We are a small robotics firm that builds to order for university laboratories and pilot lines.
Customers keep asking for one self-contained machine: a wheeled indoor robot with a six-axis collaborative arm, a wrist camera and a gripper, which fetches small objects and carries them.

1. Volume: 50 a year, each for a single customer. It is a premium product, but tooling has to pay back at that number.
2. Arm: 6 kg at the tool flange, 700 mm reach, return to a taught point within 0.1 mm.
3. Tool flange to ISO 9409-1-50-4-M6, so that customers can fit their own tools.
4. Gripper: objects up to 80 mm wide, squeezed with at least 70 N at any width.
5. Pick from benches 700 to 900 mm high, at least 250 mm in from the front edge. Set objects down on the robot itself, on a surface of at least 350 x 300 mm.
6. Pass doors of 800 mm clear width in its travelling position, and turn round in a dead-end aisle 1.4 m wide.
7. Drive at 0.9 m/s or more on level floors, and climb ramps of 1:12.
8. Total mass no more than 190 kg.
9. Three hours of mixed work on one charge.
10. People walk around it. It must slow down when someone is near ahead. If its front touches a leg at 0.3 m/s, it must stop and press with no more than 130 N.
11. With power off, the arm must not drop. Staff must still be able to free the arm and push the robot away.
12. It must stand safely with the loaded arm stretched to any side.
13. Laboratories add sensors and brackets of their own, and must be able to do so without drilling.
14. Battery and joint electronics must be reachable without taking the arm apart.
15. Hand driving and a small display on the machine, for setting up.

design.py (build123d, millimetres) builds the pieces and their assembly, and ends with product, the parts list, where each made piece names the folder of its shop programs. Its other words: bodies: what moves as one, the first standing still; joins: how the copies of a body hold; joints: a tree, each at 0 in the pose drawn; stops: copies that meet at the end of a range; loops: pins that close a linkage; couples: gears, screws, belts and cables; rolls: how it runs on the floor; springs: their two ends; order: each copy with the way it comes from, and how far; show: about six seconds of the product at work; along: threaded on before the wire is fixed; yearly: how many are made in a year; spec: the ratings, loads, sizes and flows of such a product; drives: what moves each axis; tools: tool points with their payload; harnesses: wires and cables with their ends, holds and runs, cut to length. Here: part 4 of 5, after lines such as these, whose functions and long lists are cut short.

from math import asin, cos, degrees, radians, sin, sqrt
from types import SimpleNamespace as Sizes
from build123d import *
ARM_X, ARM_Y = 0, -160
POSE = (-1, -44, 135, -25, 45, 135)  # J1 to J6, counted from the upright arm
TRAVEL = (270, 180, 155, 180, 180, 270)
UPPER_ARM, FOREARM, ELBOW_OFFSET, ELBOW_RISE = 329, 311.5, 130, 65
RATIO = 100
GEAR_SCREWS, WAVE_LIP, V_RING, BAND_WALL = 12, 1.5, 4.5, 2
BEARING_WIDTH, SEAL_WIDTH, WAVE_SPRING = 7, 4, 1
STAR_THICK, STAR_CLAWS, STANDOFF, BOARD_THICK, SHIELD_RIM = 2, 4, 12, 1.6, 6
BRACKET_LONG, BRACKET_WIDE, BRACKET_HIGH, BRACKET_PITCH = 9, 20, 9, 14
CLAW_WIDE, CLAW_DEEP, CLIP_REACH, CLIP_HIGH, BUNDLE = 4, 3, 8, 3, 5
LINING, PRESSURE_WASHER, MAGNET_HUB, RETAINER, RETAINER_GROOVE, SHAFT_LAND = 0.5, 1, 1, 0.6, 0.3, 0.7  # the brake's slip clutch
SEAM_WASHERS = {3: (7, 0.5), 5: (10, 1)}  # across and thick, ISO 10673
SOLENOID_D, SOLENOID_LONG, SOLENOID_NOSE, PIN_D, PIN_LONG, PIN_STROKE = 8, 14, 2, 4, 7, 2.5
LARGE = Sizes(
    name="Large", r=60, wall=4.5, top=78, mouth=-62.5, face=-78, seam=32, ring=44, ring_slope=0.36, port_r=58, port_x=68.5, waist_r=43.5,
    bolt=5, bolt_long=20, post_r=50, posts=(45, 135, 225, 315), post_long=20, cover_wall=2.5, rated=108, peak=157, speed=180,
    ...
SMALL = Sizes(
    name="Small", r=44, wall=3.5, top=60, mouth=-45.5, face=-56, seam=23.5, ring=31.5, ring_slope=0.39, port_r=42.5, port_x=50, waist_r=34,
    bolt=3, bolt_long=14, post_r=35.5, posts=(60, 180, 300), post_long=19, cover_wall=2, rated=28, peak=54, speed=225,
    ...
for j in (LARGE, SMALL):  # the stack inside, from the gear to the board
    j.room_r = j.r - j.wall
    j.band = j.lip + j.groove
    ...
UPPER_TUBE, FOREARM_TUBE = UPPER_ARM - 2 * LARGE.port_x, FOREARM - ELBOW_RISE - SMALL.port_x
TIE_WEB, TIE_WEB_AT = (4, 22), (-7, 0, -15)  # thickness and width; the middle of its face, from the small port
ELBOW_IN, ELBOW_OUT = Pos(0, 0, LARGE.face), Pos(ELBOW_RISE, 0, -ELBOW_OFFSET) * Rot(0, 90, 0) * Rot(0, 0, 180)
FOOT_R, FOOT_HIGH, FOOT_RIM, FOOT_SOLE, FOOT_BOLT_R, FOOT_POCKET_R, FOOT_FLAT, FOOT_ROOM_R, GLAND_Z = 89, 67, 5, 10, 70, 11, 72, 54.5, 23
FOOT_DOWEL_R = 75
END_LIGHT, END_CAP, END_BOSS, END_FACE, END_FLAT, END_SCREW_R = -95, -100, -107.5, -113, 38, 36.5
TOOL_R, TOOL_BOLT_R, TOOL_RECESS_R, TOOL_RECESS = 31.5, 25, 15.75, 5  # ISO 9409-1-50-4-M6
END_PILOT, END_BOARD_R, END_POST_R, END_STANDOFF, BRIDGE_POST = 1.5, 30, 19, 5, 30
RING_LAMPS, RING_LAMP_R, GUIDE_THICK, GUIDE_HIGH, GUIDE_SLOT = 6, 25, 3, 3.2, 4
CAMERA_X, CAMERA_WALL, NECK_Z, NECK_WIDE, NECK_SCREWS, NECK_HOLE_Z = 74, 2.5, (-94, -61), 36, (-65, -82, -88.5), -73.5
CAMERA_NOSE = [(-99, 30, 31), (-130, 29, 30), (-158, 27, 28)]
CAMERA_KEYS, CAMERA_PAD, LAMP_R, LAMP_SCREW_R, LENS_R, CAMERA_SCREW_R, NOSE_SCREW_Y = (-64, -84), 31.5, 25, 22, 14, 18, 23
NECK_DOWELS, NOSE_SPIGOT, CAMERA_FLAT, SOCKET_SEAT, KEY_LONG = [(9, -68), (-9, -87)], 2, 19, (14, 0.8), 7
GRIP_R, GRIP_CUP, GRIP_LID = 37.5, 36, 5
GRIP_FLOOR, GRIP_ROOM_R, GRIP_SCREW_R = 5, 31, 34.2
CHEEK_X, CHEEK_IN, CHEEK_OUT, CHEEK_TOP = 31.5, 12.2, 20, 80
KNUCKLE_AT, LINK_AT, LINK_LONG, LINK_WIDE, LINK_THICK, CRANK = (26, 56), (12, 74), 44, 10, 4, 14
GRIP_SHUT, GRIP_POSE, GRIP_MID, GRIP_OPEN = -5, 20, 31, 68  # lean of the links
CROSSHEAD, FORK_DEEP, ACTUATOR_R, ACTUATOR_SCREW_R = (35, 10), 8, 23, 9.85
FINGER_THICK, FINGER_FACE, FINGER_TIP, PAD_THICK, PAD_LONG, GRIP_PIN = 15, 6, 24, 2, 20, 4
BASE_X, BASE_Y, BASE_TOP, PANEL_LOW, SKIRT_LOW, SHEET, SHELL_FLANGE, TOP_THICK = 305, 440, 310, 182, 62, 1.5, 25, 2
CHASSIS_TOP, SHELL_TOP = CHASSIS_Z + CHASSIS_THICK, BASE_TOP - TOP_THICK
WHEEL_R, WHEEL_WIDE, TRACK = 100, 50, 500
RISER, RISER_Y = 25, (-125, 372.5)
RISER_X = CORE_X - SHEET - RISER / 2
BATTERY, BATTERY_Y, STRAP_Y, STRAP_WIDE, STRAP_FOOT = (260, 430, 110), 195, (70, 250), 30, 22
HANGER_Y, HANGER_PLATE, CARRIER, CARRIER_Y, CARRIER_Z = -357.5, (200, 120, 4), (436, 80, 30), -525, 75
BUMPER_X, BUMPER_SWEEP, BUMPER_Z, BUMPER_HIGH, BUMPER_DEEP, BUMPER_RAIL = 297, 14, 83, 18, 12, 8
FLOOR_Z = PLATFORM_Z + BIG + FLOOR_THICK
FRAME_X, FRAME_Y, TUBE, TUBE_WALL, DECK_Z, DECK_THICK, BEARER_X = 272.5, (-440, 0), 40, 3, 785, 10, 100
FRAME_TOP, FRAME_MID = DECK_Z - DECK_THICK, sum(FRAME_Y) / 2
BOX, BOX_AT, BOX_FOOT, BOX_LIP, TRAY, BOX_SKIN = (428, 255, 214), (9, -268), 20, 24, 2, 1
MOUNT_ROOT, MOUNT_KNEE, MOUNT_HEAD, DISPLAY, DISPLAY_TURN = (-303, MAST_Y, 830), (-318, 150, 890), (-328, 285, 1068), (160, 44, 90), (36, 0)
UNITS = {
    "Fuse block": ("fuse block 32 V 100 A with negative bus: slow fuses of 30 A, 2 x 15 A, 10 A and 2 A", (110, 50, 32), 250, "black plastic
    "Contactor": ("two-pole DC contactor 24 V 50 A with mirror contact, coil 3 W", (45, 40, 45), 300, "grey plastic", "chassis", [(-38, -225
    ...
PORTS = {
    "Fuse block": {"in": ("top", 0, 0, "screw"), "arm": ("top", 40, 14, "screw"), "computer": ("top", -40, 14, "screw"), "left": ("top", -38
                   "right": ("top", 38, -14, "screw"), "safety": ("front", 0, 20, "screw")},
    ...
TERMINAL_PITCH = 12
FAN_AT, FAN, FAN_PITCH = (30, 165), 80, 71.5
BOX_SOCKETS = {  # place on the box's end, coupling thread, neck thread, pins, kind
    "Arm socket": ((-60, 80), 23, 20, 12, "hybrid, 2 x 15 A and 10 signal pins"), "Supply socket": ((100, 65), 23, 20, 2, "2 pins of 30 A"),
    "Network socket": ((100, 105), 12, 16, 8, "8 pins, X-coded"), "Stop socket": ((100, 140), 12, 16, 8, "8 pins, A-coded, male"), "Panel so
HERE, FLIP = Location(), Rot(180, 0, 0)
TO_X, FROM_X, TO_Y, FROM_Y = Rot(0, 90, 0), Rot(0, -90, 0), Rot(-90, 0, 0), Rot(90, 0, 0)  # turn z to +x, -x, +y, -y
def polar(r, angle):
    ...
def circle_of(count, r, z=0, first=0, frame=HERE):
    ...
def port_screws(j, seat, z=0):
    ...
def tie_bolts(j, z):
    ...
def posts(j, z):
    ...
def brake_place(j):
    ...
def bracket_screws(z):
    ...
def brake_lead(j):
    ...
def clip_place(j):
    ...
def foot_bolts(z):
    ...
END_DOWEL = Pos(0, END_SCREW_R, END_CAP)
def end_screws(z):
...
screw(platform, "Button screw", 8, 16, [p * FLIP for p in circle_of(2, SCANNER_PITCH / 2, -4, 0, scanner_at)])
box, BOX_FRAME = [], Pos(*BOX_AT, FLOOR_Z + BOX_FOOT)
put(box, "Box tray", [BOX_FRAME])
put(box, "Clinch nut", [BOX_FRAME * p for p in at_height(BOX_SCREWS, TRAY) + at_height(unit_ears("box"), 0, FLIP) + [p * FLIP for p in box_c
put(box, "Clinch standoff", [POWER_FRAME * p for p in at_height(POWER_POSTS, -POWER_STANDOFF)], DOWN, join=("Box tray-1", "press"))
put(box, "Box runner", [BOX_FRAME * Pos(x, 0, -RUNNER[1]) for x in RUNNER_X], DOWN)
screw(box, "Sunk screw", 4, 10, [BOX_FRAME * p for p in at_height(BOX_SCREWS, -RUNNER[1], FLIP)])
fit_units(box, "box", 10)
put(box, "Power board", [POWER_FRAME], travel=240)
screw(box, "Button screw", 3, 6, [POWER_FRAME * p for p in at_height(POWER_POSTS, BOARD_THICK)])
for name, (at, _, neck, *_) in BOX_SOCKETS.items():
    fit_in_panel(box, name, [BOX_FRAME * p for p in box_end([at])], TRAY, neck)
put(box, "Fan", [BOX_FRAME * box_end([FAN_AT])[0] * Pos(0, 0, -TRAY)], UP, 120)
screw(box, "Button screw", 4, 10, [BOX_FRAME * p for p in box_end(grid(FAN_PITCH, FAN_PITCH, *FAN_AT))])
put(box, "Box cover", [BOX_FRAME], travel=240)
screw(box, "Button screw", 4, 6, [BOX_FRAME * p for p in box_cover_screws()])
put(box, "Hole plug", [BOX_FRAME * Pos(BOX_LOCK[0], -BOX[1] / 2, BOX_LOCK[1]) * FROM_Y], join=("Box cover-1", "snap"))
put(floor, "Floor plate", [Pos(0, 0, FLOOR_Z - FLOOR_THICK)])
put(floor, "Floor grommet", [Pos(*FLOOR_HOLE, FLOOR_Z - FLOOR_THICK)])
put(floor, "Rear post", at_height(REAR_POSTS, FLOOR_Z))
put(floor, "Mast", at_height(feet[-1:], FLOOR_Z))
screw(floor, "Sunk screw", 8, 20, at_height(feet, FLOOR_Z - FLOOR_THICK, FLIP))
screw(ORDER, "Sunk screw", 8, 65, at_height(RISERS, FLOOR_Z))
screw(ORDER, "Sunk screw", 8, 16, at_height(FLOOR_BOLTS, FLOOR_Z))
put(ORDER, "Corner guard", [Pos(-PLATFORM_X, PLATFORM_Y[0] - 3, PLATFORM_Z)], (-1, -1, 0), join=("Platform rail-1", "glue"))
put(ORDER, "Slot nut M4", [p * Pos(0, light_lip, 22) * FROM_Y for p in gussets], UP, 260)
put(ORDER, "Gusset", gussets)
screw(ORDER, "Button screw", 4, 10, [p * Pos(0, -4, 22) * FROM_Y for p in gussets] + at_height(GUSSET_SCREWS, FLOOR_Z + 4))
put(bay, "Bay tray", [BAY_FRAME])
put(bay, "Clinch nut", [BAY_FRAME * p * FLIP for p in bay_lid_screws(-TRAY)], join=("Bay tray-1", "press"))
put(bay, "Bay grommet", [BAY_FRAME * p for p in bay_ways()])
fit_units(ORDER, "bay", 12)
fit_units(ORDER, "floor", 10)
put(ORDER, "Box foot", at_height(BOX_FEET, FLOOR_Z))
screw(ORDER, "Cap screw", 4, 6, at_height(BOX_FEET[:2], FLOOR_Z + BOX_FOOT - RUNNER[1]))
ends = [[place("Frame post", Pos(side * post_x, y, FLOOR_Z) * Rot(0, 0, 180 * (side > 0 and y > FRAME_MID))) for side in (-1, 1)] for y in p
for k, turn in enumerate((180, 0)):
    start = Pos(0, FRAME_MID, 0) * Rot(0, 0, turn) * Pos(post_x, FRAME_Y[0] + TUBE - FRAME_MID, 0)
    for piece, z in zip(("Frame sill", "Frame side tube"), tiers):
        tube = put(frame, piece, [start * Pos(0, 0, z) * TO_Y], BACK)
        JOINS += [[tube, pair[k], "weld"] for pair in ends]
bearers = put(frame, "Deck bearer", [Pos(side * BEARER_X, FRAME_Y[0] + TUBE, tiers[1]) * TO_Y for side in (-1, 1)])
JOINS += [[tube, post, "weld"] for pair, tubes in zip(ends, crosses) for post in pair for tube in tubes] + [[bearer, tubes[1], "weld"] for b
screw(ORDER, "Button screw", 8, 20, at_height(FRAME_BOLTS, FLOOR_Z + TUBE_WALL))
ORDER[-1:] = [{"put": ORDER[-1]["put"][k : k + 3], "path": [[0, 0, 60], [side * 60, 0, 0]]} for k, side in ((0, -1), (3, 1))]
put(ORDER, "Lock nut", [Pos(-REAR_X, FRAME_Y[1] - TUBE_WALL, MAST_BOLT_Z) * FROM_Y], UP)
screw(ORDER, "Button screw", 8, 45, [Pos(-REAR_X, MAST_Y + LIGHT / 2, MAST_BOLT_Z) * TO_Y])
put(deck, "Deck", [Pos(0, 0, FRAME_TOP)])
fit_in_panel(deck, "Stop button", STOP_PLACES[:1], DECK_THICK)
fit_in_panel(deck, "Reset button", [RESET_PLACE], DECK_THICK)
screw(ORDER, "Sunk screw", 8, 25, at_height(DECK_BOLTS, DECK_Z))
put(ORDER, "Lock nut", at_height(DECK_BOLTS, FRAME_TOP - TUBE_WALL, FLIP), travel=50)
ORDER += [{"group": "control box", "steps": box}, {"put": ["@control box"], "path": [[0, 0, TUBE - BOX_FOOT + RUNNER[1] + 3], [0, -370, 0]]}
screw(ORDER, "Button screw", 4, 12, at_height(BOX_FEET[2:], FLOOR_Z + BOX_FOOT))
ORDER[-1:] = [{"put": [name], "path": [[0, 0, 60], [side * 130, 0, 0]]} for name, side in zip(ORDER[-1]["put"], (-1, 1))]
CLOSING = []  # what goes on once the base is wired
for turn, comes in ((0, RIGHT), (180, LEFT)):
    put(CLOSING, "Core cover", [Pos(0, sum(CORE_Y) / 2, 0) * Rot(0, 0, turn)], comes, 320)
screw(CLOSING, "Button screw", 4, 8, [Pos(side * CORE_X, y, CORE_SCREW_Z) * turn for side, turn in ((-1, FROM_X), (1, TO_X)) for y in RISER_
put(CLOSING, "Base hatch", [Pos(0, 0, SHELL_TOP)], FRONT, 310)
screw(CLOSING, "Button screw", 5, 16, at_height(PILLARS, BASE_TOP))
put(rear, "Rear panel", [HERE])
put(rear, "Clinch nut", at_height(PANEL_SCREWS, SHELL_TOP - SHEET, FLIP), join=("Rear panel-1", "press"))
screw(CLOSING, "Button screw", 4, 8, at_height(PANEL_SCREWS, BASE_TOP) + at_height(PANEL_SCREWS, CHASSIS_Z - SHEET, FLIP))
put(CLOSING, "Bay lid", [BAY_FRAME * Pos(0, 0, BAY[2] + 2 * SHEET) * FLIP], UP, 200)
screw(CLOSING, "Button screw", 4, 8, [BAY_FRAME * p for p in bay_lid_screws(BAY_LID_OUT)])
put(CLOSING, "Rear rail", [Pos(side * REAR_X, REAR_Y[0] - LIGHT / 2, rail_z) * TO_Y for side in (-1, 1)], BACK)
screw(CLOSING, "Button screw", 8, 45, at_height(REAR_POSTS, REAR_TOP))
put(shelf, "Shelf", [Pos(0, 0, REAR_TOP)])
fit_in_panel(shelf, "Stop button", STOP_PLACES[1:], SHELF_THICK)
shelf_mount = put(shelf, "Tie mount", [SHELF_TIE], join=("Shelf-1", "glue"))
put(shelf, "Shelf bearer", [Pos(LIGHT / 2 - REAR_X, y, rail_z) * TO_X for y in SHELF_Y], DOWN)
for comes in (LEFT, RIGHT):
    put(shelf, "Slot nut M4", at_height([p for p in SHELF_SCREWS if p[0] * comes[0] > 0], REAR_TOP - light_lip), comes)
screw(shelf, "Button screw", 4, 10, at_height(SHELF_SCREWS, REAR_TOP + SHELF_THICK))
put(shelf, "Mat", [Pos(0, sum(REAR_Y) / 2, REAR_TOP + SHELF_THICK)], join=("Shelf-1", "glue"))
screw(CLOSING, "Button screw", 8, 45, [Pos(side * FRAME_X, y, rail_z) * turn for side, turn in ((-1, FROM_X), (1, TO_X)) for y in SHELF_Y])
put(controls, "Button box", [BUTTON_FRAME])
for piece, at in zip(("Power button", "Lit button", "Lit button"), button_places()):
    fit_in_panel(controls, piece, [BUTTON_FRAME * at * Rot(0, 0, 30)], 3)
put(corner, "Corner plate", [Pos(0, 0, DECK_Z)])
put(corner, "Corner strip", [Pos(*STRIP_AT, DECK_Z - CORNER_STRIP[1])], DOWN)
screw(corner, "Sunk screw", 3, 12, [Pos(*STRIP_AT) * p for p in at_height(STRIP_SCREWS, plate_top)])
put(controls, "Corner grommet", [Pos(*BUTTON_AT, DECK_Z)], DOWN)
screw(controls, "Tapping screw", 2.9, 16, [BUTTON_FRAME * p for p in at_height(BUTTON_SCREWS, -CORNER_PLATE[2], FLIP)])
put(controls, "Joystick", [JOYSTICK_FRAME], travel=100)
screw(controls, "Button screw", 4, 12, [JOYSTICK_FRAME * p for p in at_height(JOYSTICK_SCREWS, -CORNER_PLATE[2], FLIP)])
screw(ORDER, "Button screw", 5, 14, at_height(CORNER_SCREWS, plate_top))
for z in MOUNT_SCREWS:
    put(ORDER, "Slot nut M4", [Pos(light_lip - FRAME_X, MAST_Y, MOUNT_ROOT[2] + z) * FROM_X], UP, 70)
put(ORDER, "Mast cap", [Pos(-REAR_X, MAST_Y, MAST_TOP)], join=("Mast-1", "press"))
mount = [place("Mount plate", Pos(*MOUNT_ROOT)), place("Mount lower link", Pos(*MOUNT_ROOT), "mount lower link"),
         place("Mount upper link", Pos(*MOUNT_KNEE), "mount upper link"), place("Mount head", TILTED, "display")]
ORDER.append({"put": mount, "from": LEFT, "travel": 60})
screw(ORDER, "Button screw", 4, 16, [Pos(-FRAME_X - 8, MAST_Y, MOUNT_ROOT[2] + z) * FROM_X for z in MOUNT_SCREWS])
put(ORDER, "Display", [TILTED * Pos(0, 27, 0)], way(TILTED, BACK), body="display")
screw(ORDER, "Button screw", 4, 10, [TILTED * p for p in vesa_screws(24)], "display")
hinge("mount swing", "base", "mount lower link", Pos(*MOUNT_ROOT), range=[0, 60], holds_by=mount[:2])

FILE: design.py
hinge("mount knee", "mount lower link", "mount upper link", Pos(*MOUNT_KNEE), range=[-30, 45], holds_by=mount[1:3])
hinge("display tilt", "mount upper link", "display", HEAD * TO_X, range=[-25, 15], holds_by=mount[2:])


# ---------------------------------------------------------------- the six joints
def fit_bearing(steps, j, at, case, rotor):
    rings = [place(f"{j.name} bearing inner ring", at, rotor), place(f"{j.name} bearing outer ring", at, case)]
    steps.append({"put": rings, "from": way(at), "travel": 110})
    return rings


def slip_in_screws(steps, j, seat, body):
    for at in port_screws(j, seat, j.lip + SEAM_WASHERS[j.bolt][1]):
        screw(steps, "Hex screw", j.bolt, j.bolt_long, [at * Rot(0, 0, 30)], body, way(at, RIGHT))


def build_joint(k, j, frame, output, case, driven):
    """One joint module. frame and output: where its housing and its flange lie; case and driven: their bodies."""
    n, rotor, steps, below = j.name, f"rotor {k}", [], way(frame, DOWN)
    housing = put(steps, f"{n} housing", [frame], body=case)
    put(steps, f"{n} dowel", [frame * j.port * Pos(0, j.bolt_r, j.lip - 10)], body=case, join=(housing, "press"))
    stator = put(steps, f"{n} stator", [frame], travel=100, body=case, join=(housing, "glue"))
    put(steps, f"{n} lip seal", [frame], below, 60, case, (housing, "press"))
    front = fit_bearing(steps, j, frame * Pos(0, 0, j.bearing_z), case, rotor)
    spindle = []
    shaft = put(spindle, f"{n} rotor shaft", [frame], body=rotor)
    magnets = put(spindle, f"{n} rotor", [frame], travel=70, body=rotor, join=(shaft, "glue"))
    put(spindle, f"{n} tube bush", [frame], body=rotor, join=(shaft, "press"))
    fit_group(steps, f"rotor {k}", spindle, way(frame), 120)
    rear = fit_bearing(steps, j, frame * Pos(0, 0, j.hub_top), case, rotor)
    JOINS.extend([[front[0], shaft, "press"], [rear[0], shaft, "press"], [front[1], housing, "press"]])
    gear = [place(f"{n} circular spline", frame, case), place(f"{n} flexspline", output, driven), place(f"{n} wave generator", frame, rotor)]
    JOINS.append([gear[2], shaft, "glue"])  # the flats drive it, retaining compound keeps it on
    gearing = []
    flange = put(gearing, f"{n} output flange", [output], body=driven)
    tube = put(gearing, f"{n} cable tube", [output], body=driven, join=(flange, "glue"))
    put(gearing, f"{n} grease seal", [output], travel=100, body=driven, join=(tube, "press"))  # stretched on
    gearing.append({"put": gear, "from": way(frame), "travel": 130})
    screw(gearing, "Cap screw", j.gear_screw, j.gear_screw_long, circle_of(GEAR_SCREWS, j.bolt_r, j.gear_z + j.gear_ring, 0, output), driven)
    fit_group(steps, f"gear {k}", gearing, below, 130)
    put(steps, f"{n} wave spring", [frame * Pos(0, 0, j.hub_top + BEARING_WIDTH)], body=case)
    shield = put(steps, f"{n} end shield", [frame], travel=60, body=case, join=(rear[1], "glue"))  # bonded with removable compound while the wave spring preloads it
    put(steps, f"{n} lead bush", [frame * Pos(*polar(j.lead_r, j.lead_at), j.shield_top)], body=case, join=(shield, "glue"))
    screw(steps, "Cap screw", j.gear_screw, j.tie_long, [frame * p for p in tie_bolts(j, j.shield_top - j.gear_screw - 0.3)], case)
    put(steps, f"{n} clutch spring", [frame], body=rotor)
    put(steps, f"{n} pressure washer", [frame * Pos(0, 0, j.washer_z)], body=rotor)
    lining = put(steps, f"{n} brake lining", [frame * Pos(0, 0, j.star_z - LINING)], body=rotor)
    star = put(steps, f"{n} brake star", [frame * Pos(0, 0, j.star_z) * Rot(0, 0, j.brake_at)], body=f"brake star {k}")
    put(steps, f"{n} brake lining", [frame * Pos(0, 0, j.magnet_z - LINING)], body=rotor)
    put(steps, f"{n} motor encoder ring", [frame], body=rotor)
    put(steps, f"{n} retaining ring", [frame], body=rotor, join=(shaft, "snap"))
    put(steps, f"{n} output encoder ring", [output], body=driven, join=(tube, "glue"))
    brake, bracket_at = [], frame * brake_place(j)
    nose = bracket_at * Pos(BRACKET_LONG, 0, BRACKET_HIGH / 2) * FROM_X
    solenoid, plunger = place("Brake solenoid", nose, case), place("Brake plunger", nose, f"brake pin {k}")
    brake.append({"put": [solenoid, plunger]})
    put(brake, "Brake pin", [nose * Pos(0, 0, SOLENOID_NOSE)], body=f"brake pin {k}", join=(plunger, "glue"))
    JOINTS.append({"name": f"brake {k}", "type": "slide", "on": case, "moves": f"brake pin {k}", "at": point(nose), "axis": way(nose), "range": [0, PIN_STROKE]})
    put(brake, "Brake bracket", [bracket_at], way(nose), body=case, join=(solenoid, "glue"))
    fit_group(steps, f"brake {k}", brake, way(frame), 50)
    screw(steps, "Cap screw", 2.5, 14, [bracket_at * p for p in bracket_screws(BRACKET_HIGH)], case)
    put(steps, "Board standoff", [frame * p * Rot(0, 0, 30) for p in posts(j, j.shield_top)], body=case)
    board = put(steps, f"{n} joint board", [frame * Pos(0, 0, j.board_z)], body=case)
    clip = put(steps, "Wire clip", [frame * clip_place(j)], body=case, join=(board, "snap"))
    grip = put(steps, f"{n} wire grip", [frame * Pos(0, 0, j.board_z)], body=case)
    put(steps, f"{n} cover post", [frame * p * Rot(0, 0, 30) for p in posts(j, j.board_z + BOARD_THICK)], body=case)
    slip_in_screws(steps, j, output * Pos(0, 0, j.face), driven)
    on, moves = (driven, case) if k <= 2 else (case, driven)
    hinge(f"J{k}", on, moves, frame * Pos(0, 0, j.gear_z + j.gear_ring / 2), range=[-TRAVEL[k - 1] - POSE[k - 1], TRAVEL[k - 1] - POSE[k - 1]])
    hinge(f"motor {k}", case, rotor, frame)
    hinge(f"clutch {k}", rotor, f"brake star {k}", frame * Pos(0, 0, j.star_z + STAR_THICK / 2), holds_by=[lining, star])
    COUPLES.append({"follows": f"motor {k}", "drive": f"J{k}", "ratio": RATIO if k <= 2 else -RATIO, "between": [gear[2], gear[1]], "unit": True})
    DRIVES.append({"joint": f"J{k}", "by": [stator, magnets], "rated": j.rated, "peak": j.peak, "speed": j.speed, "brake": True})
    return Sizes(j=j, frame=frame, output=output, case=case, driven=driven, steps=steps, housing=housing, stator=stator, solenoid=solenoid, board=board, clip=clip, grip=grip)


FOOT = Pos(ARM_X, ARM_Y, DECK_Z) * Rot(0, 0, FOOT_TURN)
OUT1 = FOOT * Pos(0, 0, FOOT_HIGH - LARGE.face)
J1 = OUT1 * Rot(0, 0, POSE[0] - 90 - FOOT_TURN)
OUT2 = J1 * LARGE.port * Pos(0, 0, -LARGE.face)
J2 = OUT2 * Rot(0, 0, 180 + POSE[1])
J3 = J2 * Pos(UPPER_ARM, 0, 0) * Rot(0, 0, 180)
OUT3 = J3 * Rot(0, 0, 180 + POSE[2])
J4 = OUT3 * Pos(FOREARM, 0, -ELBOW_OFFSET) * Rot(0, 180, 0)
OUT4 = J4 * Rot(0, 0, 180 + POSE[3])
J5 = OUT4 * Pos(0, 0, SMALL.face) * SMALL.port.inverse()
OUT5 = J5 * Rot(0, 0, 180 + POSE[4])
J6 = OUT5 * Pos(0, 0, SMALL.face) * SMALL.port.inverse()
OUT6 = J6 * Rot(0, 0, 180 + POSE[5])
TOOL = OUT6 * Pos(0, 0, END_FACE) * FLIP * Rot(0, 0, 90)
MODULES = [build_joint(1, LARGE, J1, OUT1, "shoulder", "base"), build_joint(2, LARGE, J2, OUT2, "upper arm", "shoulder"), build_joint(3, LARGE, J3, OUT3, "upper arm", "forearm"),
           build_joint(4, SMALL, J4, OUT4, "forearm", "wrist 1"), build_joint(5, SMALL, J5, OUT5, "wrist 1", "wrist 2"), build_joint(6, SMALL, J6, OUT6, "wrist 2", "hand")]
SEAMS = [(m.j, m.output * Pos(0, 0, m.j.face), m.driven) for m in MODULES]


def fit_link(piece, j, seat, long, body):
    steps = []
    put(steps, piece, [seat], body=body)
    for end in (seat, seat * Pos(0, 0, long) * FLIP):
        slip_in_screws(steps, j, end, body)
        SEAMS.append((j, end, body))
    fit_group(ORDER, body, steps, way(seat), 40)


# ---------------------------------------------------------------- the arm, from the foot out; an open spanner draws each seam's screws in by turns
put(ORDER, "Dowel 6x16", circle_of(2, FOOT_DOWEL_R, -9, 90, FOOT), join=("Deck-1", "press"))
put(ORDER, "Foot", [FOOT])
put(ORDER, "Foot washer", [FOOT * p for p in foot_bolts(FOOT_SOLE)], travel=70)
screw(ORDER, "Cap screw", 10, 25, [FOOT * p for p in foot_bolts(FOOT_SOLE + 2)])
GLAND = FOOT * Pos(FOOT_FLAT, 0, GLAND_Z) * TO_X
put(ORDER, "Gland", [GLAND])
put(ORDER, "Large dowel", [FOOT * Pos(0, LARGE.bolt_r, FOOT_HIGH + LARGE.lip - 10)], join=("Foot-1", "press"))
fit_group(ORDER, "joint 1", MODULES[0].steps, UP, 40)
fit_group(ORDER, "joint 2", MODULES[1].steps, way(J2), 40)
fit_link("Upper arm", LARGE, J2 * LARGE.port, UPPER_TUBE, "upper arm")
fit_group(ORDER, "joint 3", MODULES[2].steps, way(J3, LEFT), 40)
elbow_steps = []
put(elbow_steps, "Elbow", [OUT3], body="forearm")
for j, seat in ((LARGE, ELBOW_IN), (SMALL, ELBOW_OUT)):
    put(elbow_steps, f"{j.name} dowel", [OUT3 * seat * Pos(0, j.bolt_r, j.lip - 10)], body="forearm", join=("Elbow-1", "press"))
ELBOW_TIE = OUT3 * ELBOW_OUT * Pos(*TIE_WEB_AT) * TO_X * Rot(0, 0, 90)
elbow_mount = place("Tie mount", ELBOW_TIE, "forearm")
elbow_steps.append({"put": [elbow_mount], "path": [way(ELBOW_TIE, (0, 0, 5)), way(ELBOW_TIE, (0, 40, 0))]})
JOINS.append([elbow_mount, "Elbow-1", "glue"])
fit_group(ORDER, "elbow", elbow_steps, way(OUT3, DOWN), 40)
fit_link("Forearm", SMALL, OUT3 * ELBOW_OUT, FOREARM_TUBE, "forearm")
for k in (4, 5, 6):
    fit_group(ORDER, f"joint {k}", MODULES[k - 1].steps, way(MODULES[k - 1].frame, LEFT), 25)

# ---------------------------------------------------------------- end module and camera
end, pod_steps, nose_steps, flange_steps, ahead = [], [], [], [], way(TOOL)
put(end, "End module", [OUT6], body="hand")
put(end, "Small dowel", [OUT6 * Pos(0, SMALL.bolt_r, SMALL.face + SMALL.lip - 10), OUT6 * END_DOWEL * Pos(0, 0, 6) * FLIP, *[OUT6 * p * Pos(0, 0, -5) for p in neck_dowels()]],
    body="hand", join=("End module-1", "press"))
put(pod_steps, "Camera housing", [OUT6], body="hand")
BULKHEAD, LAMP = OUT6 * lens_axis(CAMERA_NOSE[0][0]), OUT6 * lens_axis(CAMERA_NOSE[-1][0])
put(pod_steps, "Insert", [OUT6 * p * FLIP for p in neck_places(NECK_SCREWS)] + circle_of(2, NOSE_SCREW_Y, 0, 90, BULKHEAD), travel=10, body="hand", join=("Camera housing-1", "press"))  # knurled and set hot
put(pod_steps, "Wrist key", [OUT6 * p for p in camera_keys()], body="hand", join=("Camera housing-1", "glue"))
fit_group(end, "camera housing", pod_steps, way(OUT6, RIGHT), 30)
screw(end, "Cap screw", 3, 10, [OUT6 * p * FLIP for p in neck_places(NECK_SCREWS, SMALL.pilot_r - 0.12)], "hand")
put(end, "Tool socket", [OUT6 * p for p in tool_sockets()], body="hand")
put(nose_steps, "Camera nose", [OUT6], body="hand")
put(nose_steps, "Camera", [BULKHEAD], way(OUT6), 70, "hand")
screw(nose_steps, "Button screw", 3, 6, circle_of(3, CAMERA_SCREW_R, 3, 0, BULKHEAD), "hand")
fit_group(end, "camera nose", nose_steps, ahead, 30)
screw(end, "Button screw", 3, 8, circle_of(2, NOSE_SCREW_Y, 3, 90, BULKHEAD), "hand", reach=70)
lamp_steps = []
put(lamp_steps, "Lamp board", [LAMP], body="hand")
fit_group(end, "lamp with its leads", lamp_steps, ahead, 40)
put(end, "Lamp seal", [OUT6], ahead, body="hand")
put(end, "Camera bezel", [OUT6], ahead, body="hand")
screw(end, "Tapping screw", 2.2, 13, circle_of(4, LAMP_SCREW_R, 7, 45, LAMP), "hand")
put(end, "Camera glass", [LAMP * Pos(0, 0, 7)], body="hand", join=("Camera bezel-1", "glue"))
put(end, "Light ring", [OUT6], ahead, 80, "hand", ("End module-1", "glue"))
put(flange_steps, "Tool flange", [OUT6], body="hand")
put(flange_steps, "End standoff", [OUT6 * p for p in end_posts(END_CAP + END_PILOT)], body="hand")
put(flange_steps, "Light guide", [p * Pos(0, GUIDE_THICK / 2, 0) * FROM_Y for p in circle_of(RING_LAMPS, 0, END_CAP + END_PILOT, 0, OUT6)], way(OUT6), body="hand", join=("Tool flange-1", "glue"))
END_BOARD = OUT6 * Pos(0, 0, END_CAP + END_PILOT + END_STANDOFF)
put(flange_steps, "End board", [END_BOARD], body="hand")
BRIDGE = END_BOARD * Pos(0, 0, BOARD_THICK + BRIDGE_POST)
put(flange_steps, "Bridge post", [END_BOARD * p for p in end_posts(BOARD_THICK)[:2]], body="hand")
put(flange_steps, "Wire bridge", [BRIDGE], body="hand")
screw(flange_steps, "Button screw", 3, 6, [END_BOARD * end_posts(BOARD_THICK)[2], *[BRIDGE * p for p in end_posts(SHEET)[:2]]], "hand")
hand_grip = put(flange_steps, "Small wire grip", [BRIDGE * Pos(0, 0, SHEET) * FLIP], body="hand", travel=10)
fit_group(end, "tool flange", flange_steps, ahead, 90)
screw(end, "Cap screw", 4, 12, [OUT6 * p for p in end_screws(END_BOSS + 4.2)], "hand")
fit_group(ORDER, "end module", end, ahead, 25)

# ---------------------------------------------------------------- gripper
def crank_height(lean):
    return KNUCKLE_AT[1] + CRANK * sin(radians(lean - GRIP_MID))


hand, palm_top, cross_z = [], GRIP_CUP + GRIP_LID, crank_height(GRIP_POSE)
put(hand, "Palm", [TOOL], body="hand")
actuator = [place("Grip actuator", TOOL * Pos(0, 0, GRIP_CUP - 1.5), "hand"), place("Grip rod", TOOL * Pos(0, 0, cross_z - 5), "crosshead")]
hand.append({"put": actuator, "from": way(TOOL, DOWN), "travel": 50})
screw(hand, "Cap screw", 2.5, 12, circle_of(2, ACTUATOR_SCREW_R, palm_top, 90, TOOL), "hand")
put(hand, "Crosshead", [TOOL * Pos(0, FINGER_THICK / 2, cross_z) * FROM_Y], ahead, body="crosshead")
GRIP_RANGE = [round(crank_height(lean) - cross_z, 2) for lean in (GRIP_SHUT, GRIP_OPEN)]
JOINTS.append({"name": "grip", "type": "slide", "on": "hand", "moves": "crosshead", "at": point(TOOL, z=GRIP_CUP - 5), "axis": ahead, "range": GRIP_RANGE})
# 111 N at the pads, which close at 31 mm/s: 3.5 W at the rod, 19 W with screw (0.3), stage (0.9) and motor (0.7)
DRIVES.append({"joint": "grip", "by": actuator, "rated": 700, "peak": 800, "speed": 5, "brake": True})  # its "brake" is the screw, which locks itself
for k in (1, 2):
    side, lean = TOOL * Rot(0, 0, 180 * k) * FROM_Y, Rot(0, 0, -GRIP_POSE)  # x outward, y ahead, z along the pins
    knuckle_at, link_at = side * Pos(*KNUCKLE_AT) * lean, side * Pos(*LINK_AT) * lean
    finger_at, jaw = link_at * Pos(0, LINK_LONG, 0) * lean.inverse(), []
    finger = put(jaw, "Finger", [finger_at * Pos(0, 0, -FINGER_THICK / 2)], body=f"finger {k}")
    put(jaw, "Finger pad", [finger_at * Pos(-FINGER_FACE, 0, -FINGER_THICK / 2) * FROM_X], body=f"finger {k}", join=(finger, "glue"))
    for piece, at, body, pins in (("Knuckle", knuckle_at, f"knuckle {k}", [(0, LINK_LONG), CRANK_PIN]), ("Finger link", link_at, f"link {k}", [(0, LINK_LONG)])):
        plates = [put(jaw, piece, [at * Pos(0, 0, z)], way(at, comes), body=body) for z, comes in ((-12, DOWN), (12 - LINK_THICK, UP))]
        for x, y in pins:
            pin = put(jaw, "Link pin", [at * Pos(x, y, -12)], body=body)
            JOINS += [[pin, plate, "press"] for plate in plates]
        hinge(body, "hand", body, at)
    hinge(f"finger {k}", f"link {k}", f"finger {k}", finger_at)
    fit_group(hand, f"jaw {k}", jaw, way(side, RIGHT), 50)
    put(hand, "Palm pin", [at * Pos(0, 0, -CHEEK_OUT) for at in (knuckle_at, link_at)], travel=45, body="hand", join=("Palm-1", "press"))
    LOOPS += [{"between": [f"finger {k}", f"knuckle {k}"], "at": point(knuckle_at, y=LINK_LONG), "axis": way(side)},
              {"between": ["crosshead", f"knuckle {k}"], "at": point(knuckle_at, *CRANK_PIN), "axis": way(side), "type": "slot", "along": way(side, RIGHT)}]
cup = []
put(cup, "Gripper cup", [TOOL], body="hand")
put(cup, "Dowel 6x10", [TOOL * Pos(0, -TOOL_BOLT_R, -5)], way(TOOL, DOWN), body="hand", join=("Gripper cup-1", "press"))
fit_group(ORDER, "gripper cup", cup, ahead, 70)
screw(ORDER, "Cap screw", 6, 12, circle_of(4, TOOL_BOLT_R, GRIP_FLOOR, 45, TOOL), "hand", reach=50)
put(ORDER, "Cable bush", [TOOL * GRIP_INLET], travel=15, body="hand", join=("Gripper cup-1", "press"))
fit_group(ORDER, "gripper", hand, ahead, 60)
screw(ORDER, "Cap screw", 3, 10, [TOOL * p for p in palm_screws(palm_top)], "hand", reach=100)

# ---------------------------------------------------------------- covers and bands
for k, m in enumerate(MODULES, 1):
    lid = []
    cover = put(lid, f"{m.j.name} cover", [m.frame], body=m.case)
    put(lid, f"{m.j.name} cover ring", [m.frame], way(m.frame, DOWN), body=m.case, join=(cover, "glue"))
    put(lid, f"{m.j.name} cover seal", [m.frame], way(m.frame, DOWN), body=m.case)
    fit_group(CLOSING, f"cover {k}", lid, way(m.frame), m.j.top)
    screw(CLOSING, "Button screw", 3, 6, [m.frame * p for p in posts(m.j, m.j.post_top + 2)], m.case)
for j, seat, body in SEAMS:
    CLOSING.append({"put": [place(f"{j.name} seam band", seat, body)], "in_place": "opened"})

# Rails: 24 V from the battery, 45 A, by its own slow 50 A fuse and main switch, through the fuse block (control box 30 A, each wheel 15 A, computer 10 A, safety 2 A);
#   12 V 10 A from Converter 12 V for the base computer, whose USB gives 5 V to the inertial unit, and for the hub, which gives 5 V to display and joystick;
#   48 V for the arm's motors from Converter 48 V through the power board's slow 10 A fuse and two stop relays: 5 A in usual work, and the arm computer keeps
#   the six joints' sum to 10 A, or 27 A for half a second; every plug and wire behind that fuse bears 10 A; the dump resistor takes what the joints feed back;
#   LOGIC, 48 V 1.1 A from before the relays through a 1.6 A fuse, for the arm's controllers, encoders, brakes and end board;
#   24 V 6 A from Converter 24 V for arm computer, IO modules, buttons and fan; 24 V 1 A from the end board for gripper and lamp.
# Joints 1 to 6: each joint's own board drives its motor (Motor leads) and its brake (Brake leads), measures the three phase currents and the motor supply,
#   and carries the sensors of both encoders; both supplies, EtherCAT and the camera's own screened cable come by the Arm cable and go on by Link 1 to 6.
#   The end board serves Camera lead, Lamp leads, Key leads and Tool leads; the gripper's actuator has its own driver, on the Gripper cable.
# Wheels: motor, brake and encoder of each hang on its Wheel driver by the Motor loom; the drivers are fed through the contactors and commanded over CAN.
# Stop: two stop buttons and the scanner (Safety loom) and the safety edges of bumper and rear (Edge cable, Rear edge cable) go to the safety relay. It takes RUN from the arm computer and the wheel drivers,
#   which brake under control and then close the brakes. After 0.5 s it drops the power board's two relays, each by an output of its own (Safety loom, Stop leads),
#   and for each wheel its contactor (Coil leads) and its driver's safe torque off. It reads the break contacts of all four back, and after a stop button waits for the reset button.
#   With the motor supply off, a wrist key held down opens the gripper and is to lift the brakes, so that the arm can be moved by hand; but the solenoids can't draw the pin of a loaded joint.
CUTS = {  # free lengths of each harness, run by run
    "Motor leads 1": [70],
    "Brake leads 1": [55],
    "Motor leads 2": [70],
    "Brake leads 2": [55],
    "Motor leads 3": [70],
    "Brake leads 3": [55],
    "Motor leads 4": [65],
    "Brake leads 4": [40],
    "Motor leads 5": [65],
    "Brake leads 5": [40],
    "Motor leads 6": [65],
    "Brake leads 6": [40],
    "Link 1": [200, 46, 45, 31, 55, 45, 30],
    "Link 2": [330, 46, 45, 30, 90, 70, 30],
    "Link 3": [220, 265, 55, 50, 30, 40, 33, 24],
    "Link 4": [145, 40, 35, 25, 40, 33, 24],
    "Link 5": [145, 40, 35, 25, 40, 33, 24],
    "Link 6": [102, 39, 35, 25, 33, 33],
    "Arm cable": [390, 126, 37, 245, 58, 45, 30],
    "Camera lead": [95],
    "Lamp leads": [145],
    "Key leads": [80, 34, 34, 32, 32],
    "Tool leads 1": [19],
    "Tool leads 2": [25],
    "Gripper cable": [90, 14.5],
    "Box supply leads": [195],
    "Converter leads": [53],
    "48 V leads": [80],
    "Dump leads": [90],
    "Stop leads": [130, 115, 220],
    "Network lead": [225],
    "Arm socket leads": [34, 100, 165, 170, 145],
    "Button socket leads": [115],
    "24 V loom": [55, 85, 150, 195, 160],
    "Battery leads": [115],
    "Safety supply leads": [100],
    "Contactor leads 1": [95],
    "Driver leads 1": [170],
    "Coil leads 1": [70],
    "Driver safety cable 1": [120],
    "Motor loom 1": [225, 140, 140],
    "Contactor leads 2": [95],
    "Driver leads 2": [170],
    "Coil leads 2": [90],
    "Driver safety cable 2": [275],
    "Motor loom 2": [225, 140, 145],
    "Driver bus cable": [125, 145, 125],
    "Edge cable": [345, 90],
    "Rear edge cable": [198, 133, 245, 214, 102],
    "Box supply cable": [605],
    "Bay supply cable": [445, 200],
    "12 V leads": [140],
    "Bus cable": [455, 175],
    "Scanner data cable": [275, 180, 155],
    "Safety loom": [110, 225, 175, 305, 380, 235, 210, 70, 495, 170, 180, 125],
    "Arm network cable": [350, 170],
    "Inertial cable": [75, 170],
    "Hub cable": [140],
    "Hub supply cable": [130, 142, 148],
    "Joystick cable": [200, 370, 245, 170],
    "Display cable": [145, 265, 365],
    "Button loom": [515, 135, 50, 39, 50],
}
HARNESSES = []
CHASSIS_WIRED, BASE_WIRED, BOX_WIRED = "Safety relay-1", "Display-1", "Fan-1"  # the steps after which each is wired
ETHERCAT = {"TXP": "yellow", "TXN": "orange", "RXP": "white", "RXN": "blue"}
USB = {"USB_VBUS": "red", "USB_DM": "white", "USB_DP": "green", "USB_GND": "black"}
STOP_LINE = dict(zip("COIL1 COIL_0V COIL2 CHECK CHECK_RETURN RUN RUN_0V".split(), "yellow blue green pink grey white black".split()))
M8_COLOURS = ("brown", "white", "blue", "black")  # pins 1 to 4 of an M8 to IEC 61076-2-104: +24 V, signal, 0 V, signal
TOOL_LINE = dict(zip(("+24V", "RS_A", "GND", "RS_B"), M8_COLOURS))
SCANNER_LINE = dict(zip(("+24V", "OSSD1", "GND", "OSSD2"), M8_COLOURS))


def plug(on, by, at, **more):
    row = list(Vector(way(at)).cross(Vector(more["exit"]))) if "exit" in more else way(at, RIGHT)
    return {"on": on, "by": by, "at": point(at), "out": way(at), "row": row, **more}


def header(board, ref, **more):
    return {"board": board, "ref": ref, **more}

def unit_plug(name, port, copy=1, **more):
    carrier, (x, y, turn), by = UNITS[name][4], UNITS[name][5][copy - 1], PORTS[name][port][3]
    at = CARRIERS[carrier] * Pos(x, y, 0) * Rot(0, 0, turn) * unit_port(name, port)
    return plug(f"{name}-{copy}", "ferrule", at, pitch=TERMINAL_PITCH, **more) if by == "screw" else plug(f"{name}-{copy}", by, at, **more)


def box_plug(name, leaves, **more):
    at, coupling, _, pins, _ = BOX_SOCKETS[name]
    return plug(f"{name}-1", f"M{coupling} {pins}", BOX_FRAME * box_end([at])[0] * Pos(0, 0, 8), exit=leaves, **more)


def box_leads(name, pitch=1.5):
    return plug(f"{name}-1", "lead", BOX_FRAME * box_end([BOX_SOCKETS[name][0]])[0] * Pos(0, 0, -16) * FLIP * Rot(0, 0, 90), pitch=pitch)


def hold(at, along, **how):
    return {"at": list(at), "along": list(along), **how}


def tie_mount(on, at, d, body="base", **more):
    """Sticks a mount on, and gives the tie that holds a bundle of diameter d along its y."""
    step, steps = [], platform if on.startswith("Platform") else ORDER
    mount = put(step, "Tie mount", [at], travel=15, body=body, join=(on, "glue"))
    first = {"Floor plate-1": "@floor", "Deck-1": "@deck", "Bumper carrier-1": "@bumper", "Bay tray-1": "@computer bay"}.get(on, on)
    if at.position.Z > FLOOR_Z and way(at)[2] < 0:  # overhead in the frame, once the control box is in
        first, step = "@control box", [{"put": [mount], "path": [[0, 0, FRAME_TOP - TUBE - 10 - at.position.Z], [0, FRAME_MID + 50 - at.position.Y, 0], [-FRAME_X, 0, 0]]}]
    elif on.startswith("Frame"):
        first, step = "@front frame", [{"put": [mount], "path": [[0, 0, 15], [0, 50, 0], [0, 0, 450]]}]
    steps.insert(1 + next(k for k, s in enumerate(steps) if first in s.get("put", ())), step[0])
    return hold(point(at, z=5.2 + d / 2), way(at, BACK), tie=mount, **more)


def along(frame, *points):
    return [point(frame, *p) for p in points]


def harness(name, after, ends, runs, holds=None, covers=(), **leads):
    """Each run names its ends and holds, with the points between them; the cut lengths are filled in. covers: those of the first runs."""
    cuts, filled = iter(CUTS.get(name, ())), []
    for run in runs:
        filled.append([x for item in run[:-1] for x in ((item, next(cuts, 0)) if isinstance(item, str) else (list(item),))] + run[-1:])
    filled[: len(covers)] = [{"via": run, "cover": cover} if cover else run for run, cover in zip(filled, covers)]
    HARNESSES.append({"name": name, "after": after, "ends": ends, "holds": holds or {}, "runs": filled, **leads})


def line(name, after, a, b, route=(), **leads):
    """A harness without branches, from end a through points and holds to end b."""
    holds = {f"h{k}": item for k, item in enumerate(route) if isinstance(item, dict)}
    harness(name, after, {"a": a, "b": b}, [["a", *[f"h{k}" if isinstance(item, dict) else item for k, item in enumerate(route)], "b"]], holds, **leads)


def wires(nets, size, amps, a="a", b="b", first=(1, 1)):
    return [[net, f"{a}.{first[0] + k}", f"{b}.{first[1] + k}", f"{size} {colour}", amps] for k, (net, colour) in enumerate(nets.items())]


def m8_wires(nets, size, amps, m8="a", other="b"):
    """From a four-pin M8 to a plug that has the supply on pins 1 and 2, and the signals on 3 and 4."""
    return [[net, f"{m8}.{k}", f"{other}.{pin}", f"{size} {nets[net]}", amps] for k, (net, pin) in enumerate(zip(nets, (1, 3, 2, 4)), 1)]


def pair(plus, *how, minus="GND", **where):
    return wires({plus: "red", minus: "black"}, *how, **where)


def cable(kind, d, amps, nets=None):
    leads = {"cores": [[net, str(k), str(k), colour, amps] for k, (net, colour) in enumerate(nets.items(), 1)]} if nets else {"amps": amps}
    return [{"kind": kind, "d": d, "from": "a", "to": "b", **leads}]


# ---------------------------------------------------------------- in the arm
def through_tube(m):
    return along(m.frame, (0, 0, m.j.tube_z - 4), (0, 0, m.j.tube_top - 10))


def over_tube(m):
    return hold(point(m.frame, z=m.j.board_z + 2), way(m.frame), by=m.grip)


def to_port(m):
    x = m.j.hub_r + 4.5
    return along(m.frame, (x, 0, 20), (x + 6, 0, 6), (m.j.port_x, 0, 0))


def board_clip(m):
    return hold(point(m.frame * clip_place(m.j), CLIP_REACH, 0, CLIP_HIGH / 2), way(m.frame), by=m.clip)


def arch(m, start, socket):
    """Over the board, from a place on it to one of its sockets."""
    (x0, y0), (x1, y1) = start, m.j.sockets[socket - 1]
    return along(m.frame, *[(x0 + (x1 - x0) * t, y0 + (y1 - y0) * t, m.j.top - (6 if socket in (1, 2, 5) else 12)) for t in (0.3, 0.75)])


def board_branches(m, node, side, from_tube):
    """The ends and runs from the grip over the tube, or from the clip, to a board's sockets and to the camera cable's coupling between the two."""
    reach = m.j.hub_r + 3.5
    start, (power, bus, camera), numbers = (0 if from_tube else reach, 0), side, (1, 3) if side is IN else (2, 4)
    coupling = m.frame * Pos(reach / 2, 0, m.j.board_z + 17) * (FROM_X if from_tube else TO_X)
    ends = {power: header(m.board, f"J{numbers[0]}", keyed="flags"), bus: header(m.board, f"J{numbers[1]}", keyed="flags"),
            camera: {"by": "PicoBlade 5", "body": m.case, "at": point(coupling), "out": way(coupling), "row": way(coupling, BACK)}}
    return ends, [[node, *arch(m, start, k), end] for end, k in zip(side, numbers)] + [[node, camera]]


for k, m in enumerate(MODULES, 1):
    j, size = m.j, "AWG18 PTFE" if m.j is LARGE else "AWG22 PTFE"
    lead = polar(j.lead_r, j.lead_at)
    line(f"Motor leads {k}", m.board, plug(m.stator, "lead", m.frame * Pos(*lead, j.hub_top - 0.5), pitch=j.lead_d / 4), header(m.board, "J5", fitted_in_place=True),
         [point(m.frame, *lead, j.board_z + 6), *arch(m, lead, 5)], covers=["sleeve"], wires=wires({"U": "red", "V": "white", "W": "black"}, size, j.amps))
    line(f"Brake leads {k}", m.board, plug(m.solenoid, "lead", m.frame * Pos(*brake_lead(j), j.shield_top + (BRACKET_HIGH + SOLENOID_D) / 2), pitch=1), header(m.board, "J6"),
         [point(m.frame, *brake_lead(j), j.board_z + 6), *arch(m, brake_lead(j), 6)], wires=pair("LOGIC", "AWG28 PTFE", 0.05, minus="BRAKE"))


def bus_wires(a, port, first=1):
    """EtherCAT goes from a port B, out, to the next port A, in; the transceivers cross the pairs themselves."""
    return wires({">".join(dict.fromkeys((f"{port}_{net}", f"A_{net}"))): colour for net, colour in ETHERCAT.items()}, "AWG28 flex", 0.05, a, IN[1], (first, 1))


def logic_wires(a, amps, first=5):
    return [["LOGIC", f"{a}.{first + k}", f"{IN[1]}.{5 + k}", "AWG28 flex violet", amps / 2] for k in (0, 1)]


def camera_cable(a, b, first=(1, 1), d=2.2):
    """A 90 ohm pair and two supply cores under one screen, which a coupling's fifth pin carries on."""
    return {"kind": "USB cable, screened, for torsion", "d": d, "from": a, "to": b, "cores": [[net, str(first[0] + k), str(first[1] + k), colour, 0.3] for k, (net, colour) in enumerate(USB.items())]}


IN, OUT, ARM_WIRE = ("in power", "in bus", "in camera"), ("out power", "out bus", "out camera"), "1 mm2 PTFE"
for k, m in enumerate(MODULES, 1):  # the wires enter joints 1 and 2 by the tube and leave by the port; the others the other way round
    ends, runs = board_branches(m, "near", OUT, k > 2)
    ends[OUT[2]]["mates"] = f"{f'Link {k - 1}' if k > 1 else 'Arm cable'}.{IN[2]}"
    holds, route = {"near": over_tube(m) if k > 2 else board_clip(m)}, through_tube(m)[::-1] if k > 2 else to_port(m)
    if k == 3:
        route += [*along(OUT3, (4, 0, -103), (22, 0, 6 - ELBOW_OFFSET)), "elbow"]
        holds["elbow"] = hold(point(ELBOW_TIE, z=5.2 + BUNDLE / 2), way(ELBOW_TIE, BACK), tie=elbow_mount)
    if k < 6:
        far, after = MODULES[k], f"@joint {k + 1}"
        far_ends, far_runs = board_branches(far, "far", IN, k == 1)
        far_ends[IN[2]]["mates"] = f"Link {k + 1}.{OUT[2]}"
        holds["far"] = over_tube(far) if k == 1 else board_clip(far)
        route += through_tube(far) if k == 1 else to_port(far)[::-1]
        if k == 3:  # tied in the elbow's mouth, then drawn through the forearm
            for late in (*far_ends.values(), holds["far"]):
                late["after"] = after
            after = "@elbow"
        feed = pair("+48V", ARM_WIRE, (10, 10, 8, 6, 3.5)[k - 1], a=OUT[0], b=IN[0]) + logic_wires(OUT[1], 1)
        camera = [camera_cable(OUT[2], IN[2], d=1.6) if m.j is SMALL else camera_cable(OUT[2], IN[2])]  # thinner in the wrist, for the twist
    else:
        far_ends, after = {n: header("End board-1", ref) for n, ref in zip(IN, ("J1", "J2"))}, "@tool flange"
        for late in (*ends.values(), holds["near"]):  # plugged on the bench, and drawn through the tube as the module goes on
            late["after"] = "@end module"
        far_runs = [["far", point(OUT6, x, y, -74), n] for n, (x, y) in zip(IN, ((-1, -12), (-4, 10)))]
        holds["far"] = hold(point(BRIDGE), way(OUT6), by=hand_grip)
        feed = [["LOGIC>+48V", f"{OUT[1]}.5", f"{IN[0]}.1", "AWG26 flex violet", 0.6], ["GND", f"{OUT[0]}.2", f"{IN[0]}.2", "AWG22 silicone black", 0.6]]
        feed, camera = feed + wires(USB, "AWG30 flex", 0.3, OUT[2], IN[1], (1, 5)), []  # a twisted pair here: no screen would bear the last joint's twist
    harness(f"Link {k}", after, ends | far_ends, [["near", *route, "far"], *runs, *far_runs], holds, ["twisted"], wires=feed + bus_wires(OUT[1], "B"), cables=camera)

# The stripped end goes through the gland into the open foot, gets its housings there, and is drawn through the tube as joint 1 goes on; a bow in the foot shares the twist.
ARM_CORES = [("+48V", "brown 1.5 mm2", 10), ("GND", "grey 1.5 mm2", 10), *[(f"A_{net}", colour, 0.05) for net, colour in ETHERCAT.items()], *[("LOGIC", "violet", 0.55)] * 2,
             *[(net, colour, 0.3) for net, colour in USB.items()]]
ends, runs = board_branches(MODULES[0], "far", IN, True)
ends[IN[2]]["mates"] = f"Link 1.{OUT[2]}"
ends = {name: end | {"fitted_in_place": True, "after": "@joint 1"} for name, end in ends.items()}
harness("Arm cable", "Gland-1", {"a": box_plug("Arm socket", UP), "b": {"by": "strip", **hold(point(GLAND, z=-22), way(GLAND))}, **ends},
        [["a", (266, -328, 660), (283, -342, 730), (284, -358, 785), (235, -356, 812), "tie", (88, -280, 804), "gland"], ["gland", "b"],
         ["b", *along(FOOT, (15, 0, 16), (-8, 0, 30), (0, 0, 58)), *through_tube(MODULES[0]), "far"], *runs],
        {"gland": hold(point(GLAND, z=15), way(GLAND), by="Gland-1"), "far": over_tube(MODULES[0]) | {"after": "@joint 1"},
         "tie": tie_mount("Deck-1", Pos(135, -315, DECK_Z) * Rot(0, 0, 60), 10)}, [None, None, "twisted"],
        cables=[{"kind": "12x0.14 screened hybrid cable", "d": 10, "from": "a", "to": "b", "cores": [[net, str(k), str(k), colour, amps] for k, (net, colour, amps) in enumerate(ARM_CORES, 1)]},
                camera_cable("b", IN[2], (9, 1))],
        wires=pair("+48V", "AWG16 PTFE", 10, a="b", b=IN[0]) + bus_wires("b", "A", 3) + logic_wires("b", 1.1, 7))


# ---------------------------------------------------------------- in the end module and to the gripper
def through_neck(y, z):
    return along(OUT6, (54, y, NECK_HOLE_Z + z), (30, y, NECK_HOLE_Z + z))


def end_header(ref, **more):
    return header("End board-1", ref, after="@tool flange", keyed="numbered flags", **more)


line("Camera lead", "@camera nose", plug("Camera-1", "lead", BULKHEAD * Pos(6, 0, -14) * FLIP, pitch=1), end_header("J4"),
     [point(OUT6, 72, 0, -72), *through_neck(2, 0), point(OUT6, 12, 4, -76)], covers=["twisted"], wires=wires(USB, "AWG30 PTFE", 0.3))
line("Lamp leads", "Lamp board-1", header("Lamp board-1", "J1"), end_header("J5"),
     [*along(BULKHEAD, (-4, 19, 38), (-17, 13, 22), (-22, 0, 8), (-23, 0, -12)), through_neck(0, -2.5)[1], point(OUT6, 12, -5, -78)],
     wires=wires({"+24V": "red", "GND>LAMP": "black"}, "AWG30 PTFE", 0.03))
keys = {f"key {k}": plug(f"Wrist key-{k}", "solder", OUT6 * Pos(0, 0, -2 if k % 2 else 2) * at * Pos(0, 0, -KEY_LONG) * FLIP, pitch=1.5) for k, at in enumerate(camera_keys(), 1)}
harness("Key leads", "Wrist key-4", {"b": end_header("J6", fitted_in_place=True), **keys},
        [["fork", *through_neck(-1.5, 1.5), point(OUT6, 0, 7, -72), "b"], *[["fork", key] for key in keys]], {"fork": hold(point(OUT6, 58, -1.5, NECK_HOLE_Z + 1.5), way(OUT6, RIGHT), body="hand")},
        wires=[w for k, key in enumerate(keys, 1) for w in pair(f"KEY{k}", "AWG30 PTFE", 0.01, a=key, first=(1, 2 * k - 1))])
for k, (at, ref) in enumerate(zip(tool_sockets(), ("J3", "J7")), 1):
    line(f"Tool leads {k}", "Tool socket-2", plug(f"Tool socket-{k}", "lead", OUT6 * at * Pos(0, 0, -11) * FLIP, pitch=1), end_header(ref), wires=m8_wires(TOOL_LINE, "AWG28 PTFE", 0.85))
INLET = TOOL * GRIP_INLET
line("Gripper cable", "@gripper", plug("Tool socket-2", "M8 4", OUT6 * tool_sockets()[1] * Pos(0, 0, 4), exit=ahead, fitted_in_place=True), plug("Grip actuator-1", "lead", INLET * Pos(0, 0, ACTUATOR_R - GRIP_R)),
     [*along(INLET, (22, -3, 29), (4, 0, 22)), hold(point(INLET), way(INLET), by="Cable bush-1")], cables=cable("4x0.14 cable", 3.9, 0.85, TOOL_LINE))

# ---------------------------------------------------------------- in the control box
def in_box(*points):
    return along(BOX_FRAME, *points)


line("Box supply leads", BOX_WIRED, box_leads("Supply socket", 7), unit_plug("Converter 48 V", "in"), in_box((110, 99, 82)), wires=pair("+24V", "6 mm2 silicone", 26))
line("Converter leads", BOX_WIRED, unit_plug("Converter 48 V", "through"), unit_plug("Converter 24 V", "in"), wires=pair("+24V", "6 mm2 silicone", 4))
line("48 V leads", BOX_WIRED, unit_plug("Converter 48 V", "out"), header("Power board-1", "J1", out=BACK), in_box((45, 66, 48), (62, 66, 34)), wires=pair("+48V", "2.5 mm2 silicone", 11))
line("Dump leads", BOX_WIRED, plug("Dump resistor-1", "lead", CARRIERS["box"] * Pos(*UNITS["Dump resistor"][5][0][:2], UNITS["Dump resistor"][1][2]) * Pos(0, -16, 0), pitch=6), header("Power board-1", "J4"),
     in_box((155, 70, 48), (130, 48, 48)), wires=pair("ARM", "AWG18 PTFE", 1, minus="DUMP"))
harness("Stop leads", BOX_WIRED, {"a": box_leads("Stop socket"), "relays": header("Power board-1", "J3"), "computer": unit_plug("Arm computer", "stop")},
        [["a", *in_box((170, 85, 132)), "fork"], ["fork", "relays"], ["fork", *in_box((110, -10, 90), (20, -65, 115)), "computer"]], {"fork": hold(*in_box((140, 20, 85)), (0, -0.6, -0.8))}, ["sleeve"],
        wires=wires(dict(list(STOP_LINE.items())[:5]), "AWG24", 0.03, b="relays") + wires(dict(list(STOP_LINE.items())[5:]), "AWG24", 0.01, b="computer", first=(6, 1)))
line("Network lead", BOX_WIRED, box_leads("Network socket"), unit_plug("Arm computer", "network"), in_box((150, 85, 104), (100, 20, 66)), cables=cable("Cat6", 5, 0.1))
harness("Arm socket leads", BOX_WIRED, {"a": box_leads("Arm socket"), "power": header("Power board-1", "J2", out=FRONT), "bus": unit_plug("Arm computer", "bus"),
                                        "logic": header("Power board-1", "J5"), "camera": unit_plug("Arm computer", "camera")},
        [["a", "fork"], ["fork", *in_box((138, -62, 60), (124, -64, 26)), "power"], ["fork", *in_box((90, -40, 72)), "bus"], ["fork", *in_box((100, -40, 80), (52, -27, 56)), "logic"],
         ["fork", *in_box((120, -50, 66), (80, -42, 49)), "camera"]], {"fork": hold(*in_box((165, -60, 80)), LEFT)}, ["twisted"] * 3,
        wires=pair("ARM", "AWG16 PTFE", 10, b="power") + wires({f"A_{net}": colour for net, colour in ETHERCAT.items()}, "AWG26", 0.05, b="bus", first=(3, 1))
        + [["LOGIC", f"a.{6 + k}", f"logic.{k}", "AWG26 violet", 0.55] for k in (1, 2)], cables=[camera_cable("a", "camera", (9, 1))])
BUTTON_LINE = dict(zip("+24V GND POWER RUN PAUSE POWER_LAMP RUN_LAMP PAUSE_LAMP".split(), "red black white green yellow grey blue brown".split()))
line("Button socket leads", BOX_WIRED, box_leads("Panel socket"), unit_plug("IO module", "field"), in_box((160, -103, 72)), wires=wires(BUTTON_LINE, "AWG26", 0.1))
SERIAL = {"RS_A": "white", "RS_B": "green"}
harness("24 V loom", BOX_WIRED, {"a": unit_plug("Converter 24 V", "out"), "computer": unit_plug("Arm computer", "in"), "io 1": unit_plug("IO module", "bus", keyed="numbered flags"),
                                 "io 2": unit_plug("IO module", "bus", 2, keyed="numbered flags"),
                                 "fan": plug("Fan-1", "lead", BOX_FRAME * Pos(BOX[0] / 2 - TRAY - 25, FAN_AT[0] + 26, FAN_AT[1] - 36) * FROM_X, pitch=2)},
        [["a", *in_box((86, 78, 66)), "fork"], ["fork", *in_box((55, 22, 52)), "computer"], ["fork", *in_box((64, -20, 88), (56, -55, 86)), "io 2"],
         ["fork", *in_box((45, -20, 96), (52, -85, 92)), "io 1"], ["fork", *in_box((90, 30, 105), (140, 50, 128)), "fan"]], {"fork": hold(*in_box((80, 52, 68)), FRONT)},
        wires=[w for k, (to, amps) in enumerate((("computer", 2.5), ("io 1", 0.3), ("io 2", 0.3), ("fan", 0.1))) for w in pair("+24V", "AWG20", amps, b=to, first=(2 * k + 1, 1))]
        + wires(SERIAL, "AWG24", 0.05, "computer", "io 2", (3, 3)) + wires(SERIAL, "AWG24", 0.05, "io 2", "io 1", (5, 3)))

# ---------------------------------------------------------------- on the chassis
line("Battery leads", CHASSIS_WIRED, plug("Battery-1", "SB50", Pos(0, BATTERY_Y - BATTERY[1] / 2 - 8, CHASSIS_TOP + 82.5) * FROM_Y), unit_plug("Fuse block", "in"), wires=pair("+24V", "16 mm2 silicone", 45))
line("Safety supply leads", CHASSIS_WIRED, unit_plug("Fuse block", "safety"), unit_plug("Safety relay", "in"), wires=pair("+24V", "0.5 mm2", 0.6))
FEEDBACK = dict(zip("BRAKE BRAKE_RETURN +5V 0V ENCODER_A ENCODER_B INDEX THERMISTOR".split(), "brown blue red black green yellow white grey".split()))
DRIVER_LINE = dict(zip("RUN TORQUE_ON1 TORQUE_ON2 GND SPEED_A SPEED_B".split(), "white yellow green blue pink grey".split()))
for k, (side, name) in enumerate(((-1, "left"), (1, "right")), 1):
    line(f"Contactor leads {k}", CHASSIS_WIRED, unit_plug("Fuse block", name), unit_plug("Contactor", "in", k), [(side * 38, -190, 262)], wires=pair("+24V", "2.5 mm2 silicone", 10))
    line(f"Driver leads {k}", CHASSIS_WIRED, unit_plug("Contactor", "out", k), unit_plug("Wheel driver", "in", k), [(side * 62, -238, 266), (side * 135, -250, 262)], wires=pair("+24V", "2.5 mm2 silicone", 10))
    line(f"Coil leads {k}", CHASSIS_WIRED, unit_plug("Safety relay", name, keyed="coding pin"), unit_plug("Contactor", "coil", k), [(side * 24 - 14, -285, 254), (side * 35 - 3, -268, 232)],
         wires=wires({"COIL": "red", "GND": "black", "CHECK": "pink", "CHECK_RETURN": "grey"}, "0.34 mm2", 0.15))
    line(f"Driver safety cable {k}", CHASSIS_WIRED, unit_plug("Safety relay", f"{name} driver", keyed="flags"), unit_plug("Wheel driver", "safety", k), [(side * 92, -292, 272)],
         cables=cable("6x0.14 cable", 4.4, 0.02, DRIVER_LINE))
    harness(f"Motor loom {k}", CHASSIS_WIRED, {"a": plug(f"Gearmotor-{k}", "lead", Pos(side * 108, -30, WHEEL_R) * FROM_Y, pitch=2), "phases": unit_plug("Wheel driver", "motor", k), "feedback": unit_plug("Wheel driver", "feedback", k)},
            [["a", (side * 115, -85, 106), (side * 134, -120, 150), (side * 141, -125, 185), "tie"], *[["tie", (side * 155 + x, -160, 282), to] for x, to in ((-8, "phases"), (8, "feedback"))]],
            {"tie": hold((side * (RISER_X - RISER / 2 - 4.6), RISER_Y[0], 245), UP, tie=f"Riser-{2 * k - 1}")}, ["braid"],
            wires=wires({"U": "red", "V": "white", "W": "black"}, "1.5 mm2 silicone", 10, b="phases") + wires(FEEDBACK, "AWG26 flex", 0.4, b="feedback", first=(4, 1)))
CAN = {"CAN_H": "yellow", "CAN_L": "green", "CAN_GND": "black", "ENABLE": "white"}
line("Driver bus cable", CHASSIS_WIRED, unit_plug("Wheel driver", "bus link"), unit_plug("Wheel driver", "bus link", 2),
     [(-148, -315, 204), *[tie_mount("Chassis-1", Pos(x, -340, CHASSIS_TOP) * Rot(0, 0, 90), 3.9) for x in (-70, 70)], (148, -315, 204)], cables=cable("4x0.14 cable", 3.9, 0.05, CAN))
line("Edge cable", CHASSIS_WIRED, unit_plug("Safety relay", "edge", keyed="coding pin"), plug("Safety edge-1", "lead", Pos(60, CARRIER_Y - CARRIER[1] / 2 - BUMPER_RAIL - 3, BUMPER_Z - BUMPER_HIGH / 2) * FLIP),
     [(50, -303, 212), (60, -302, 180), (60, -330, 100), (60, -420, 70), tie_mount("Bumper carrier-1", Pos(60, CARRIER_Y + 25, CARRIER_Z) * FLIP, 3, "bumper"), (60, -561, 61)],
     cables=cable("2x0.14 cable", 3, 0.01, {"EDGE": "brown", "EDGE_RETURN": "white"}))
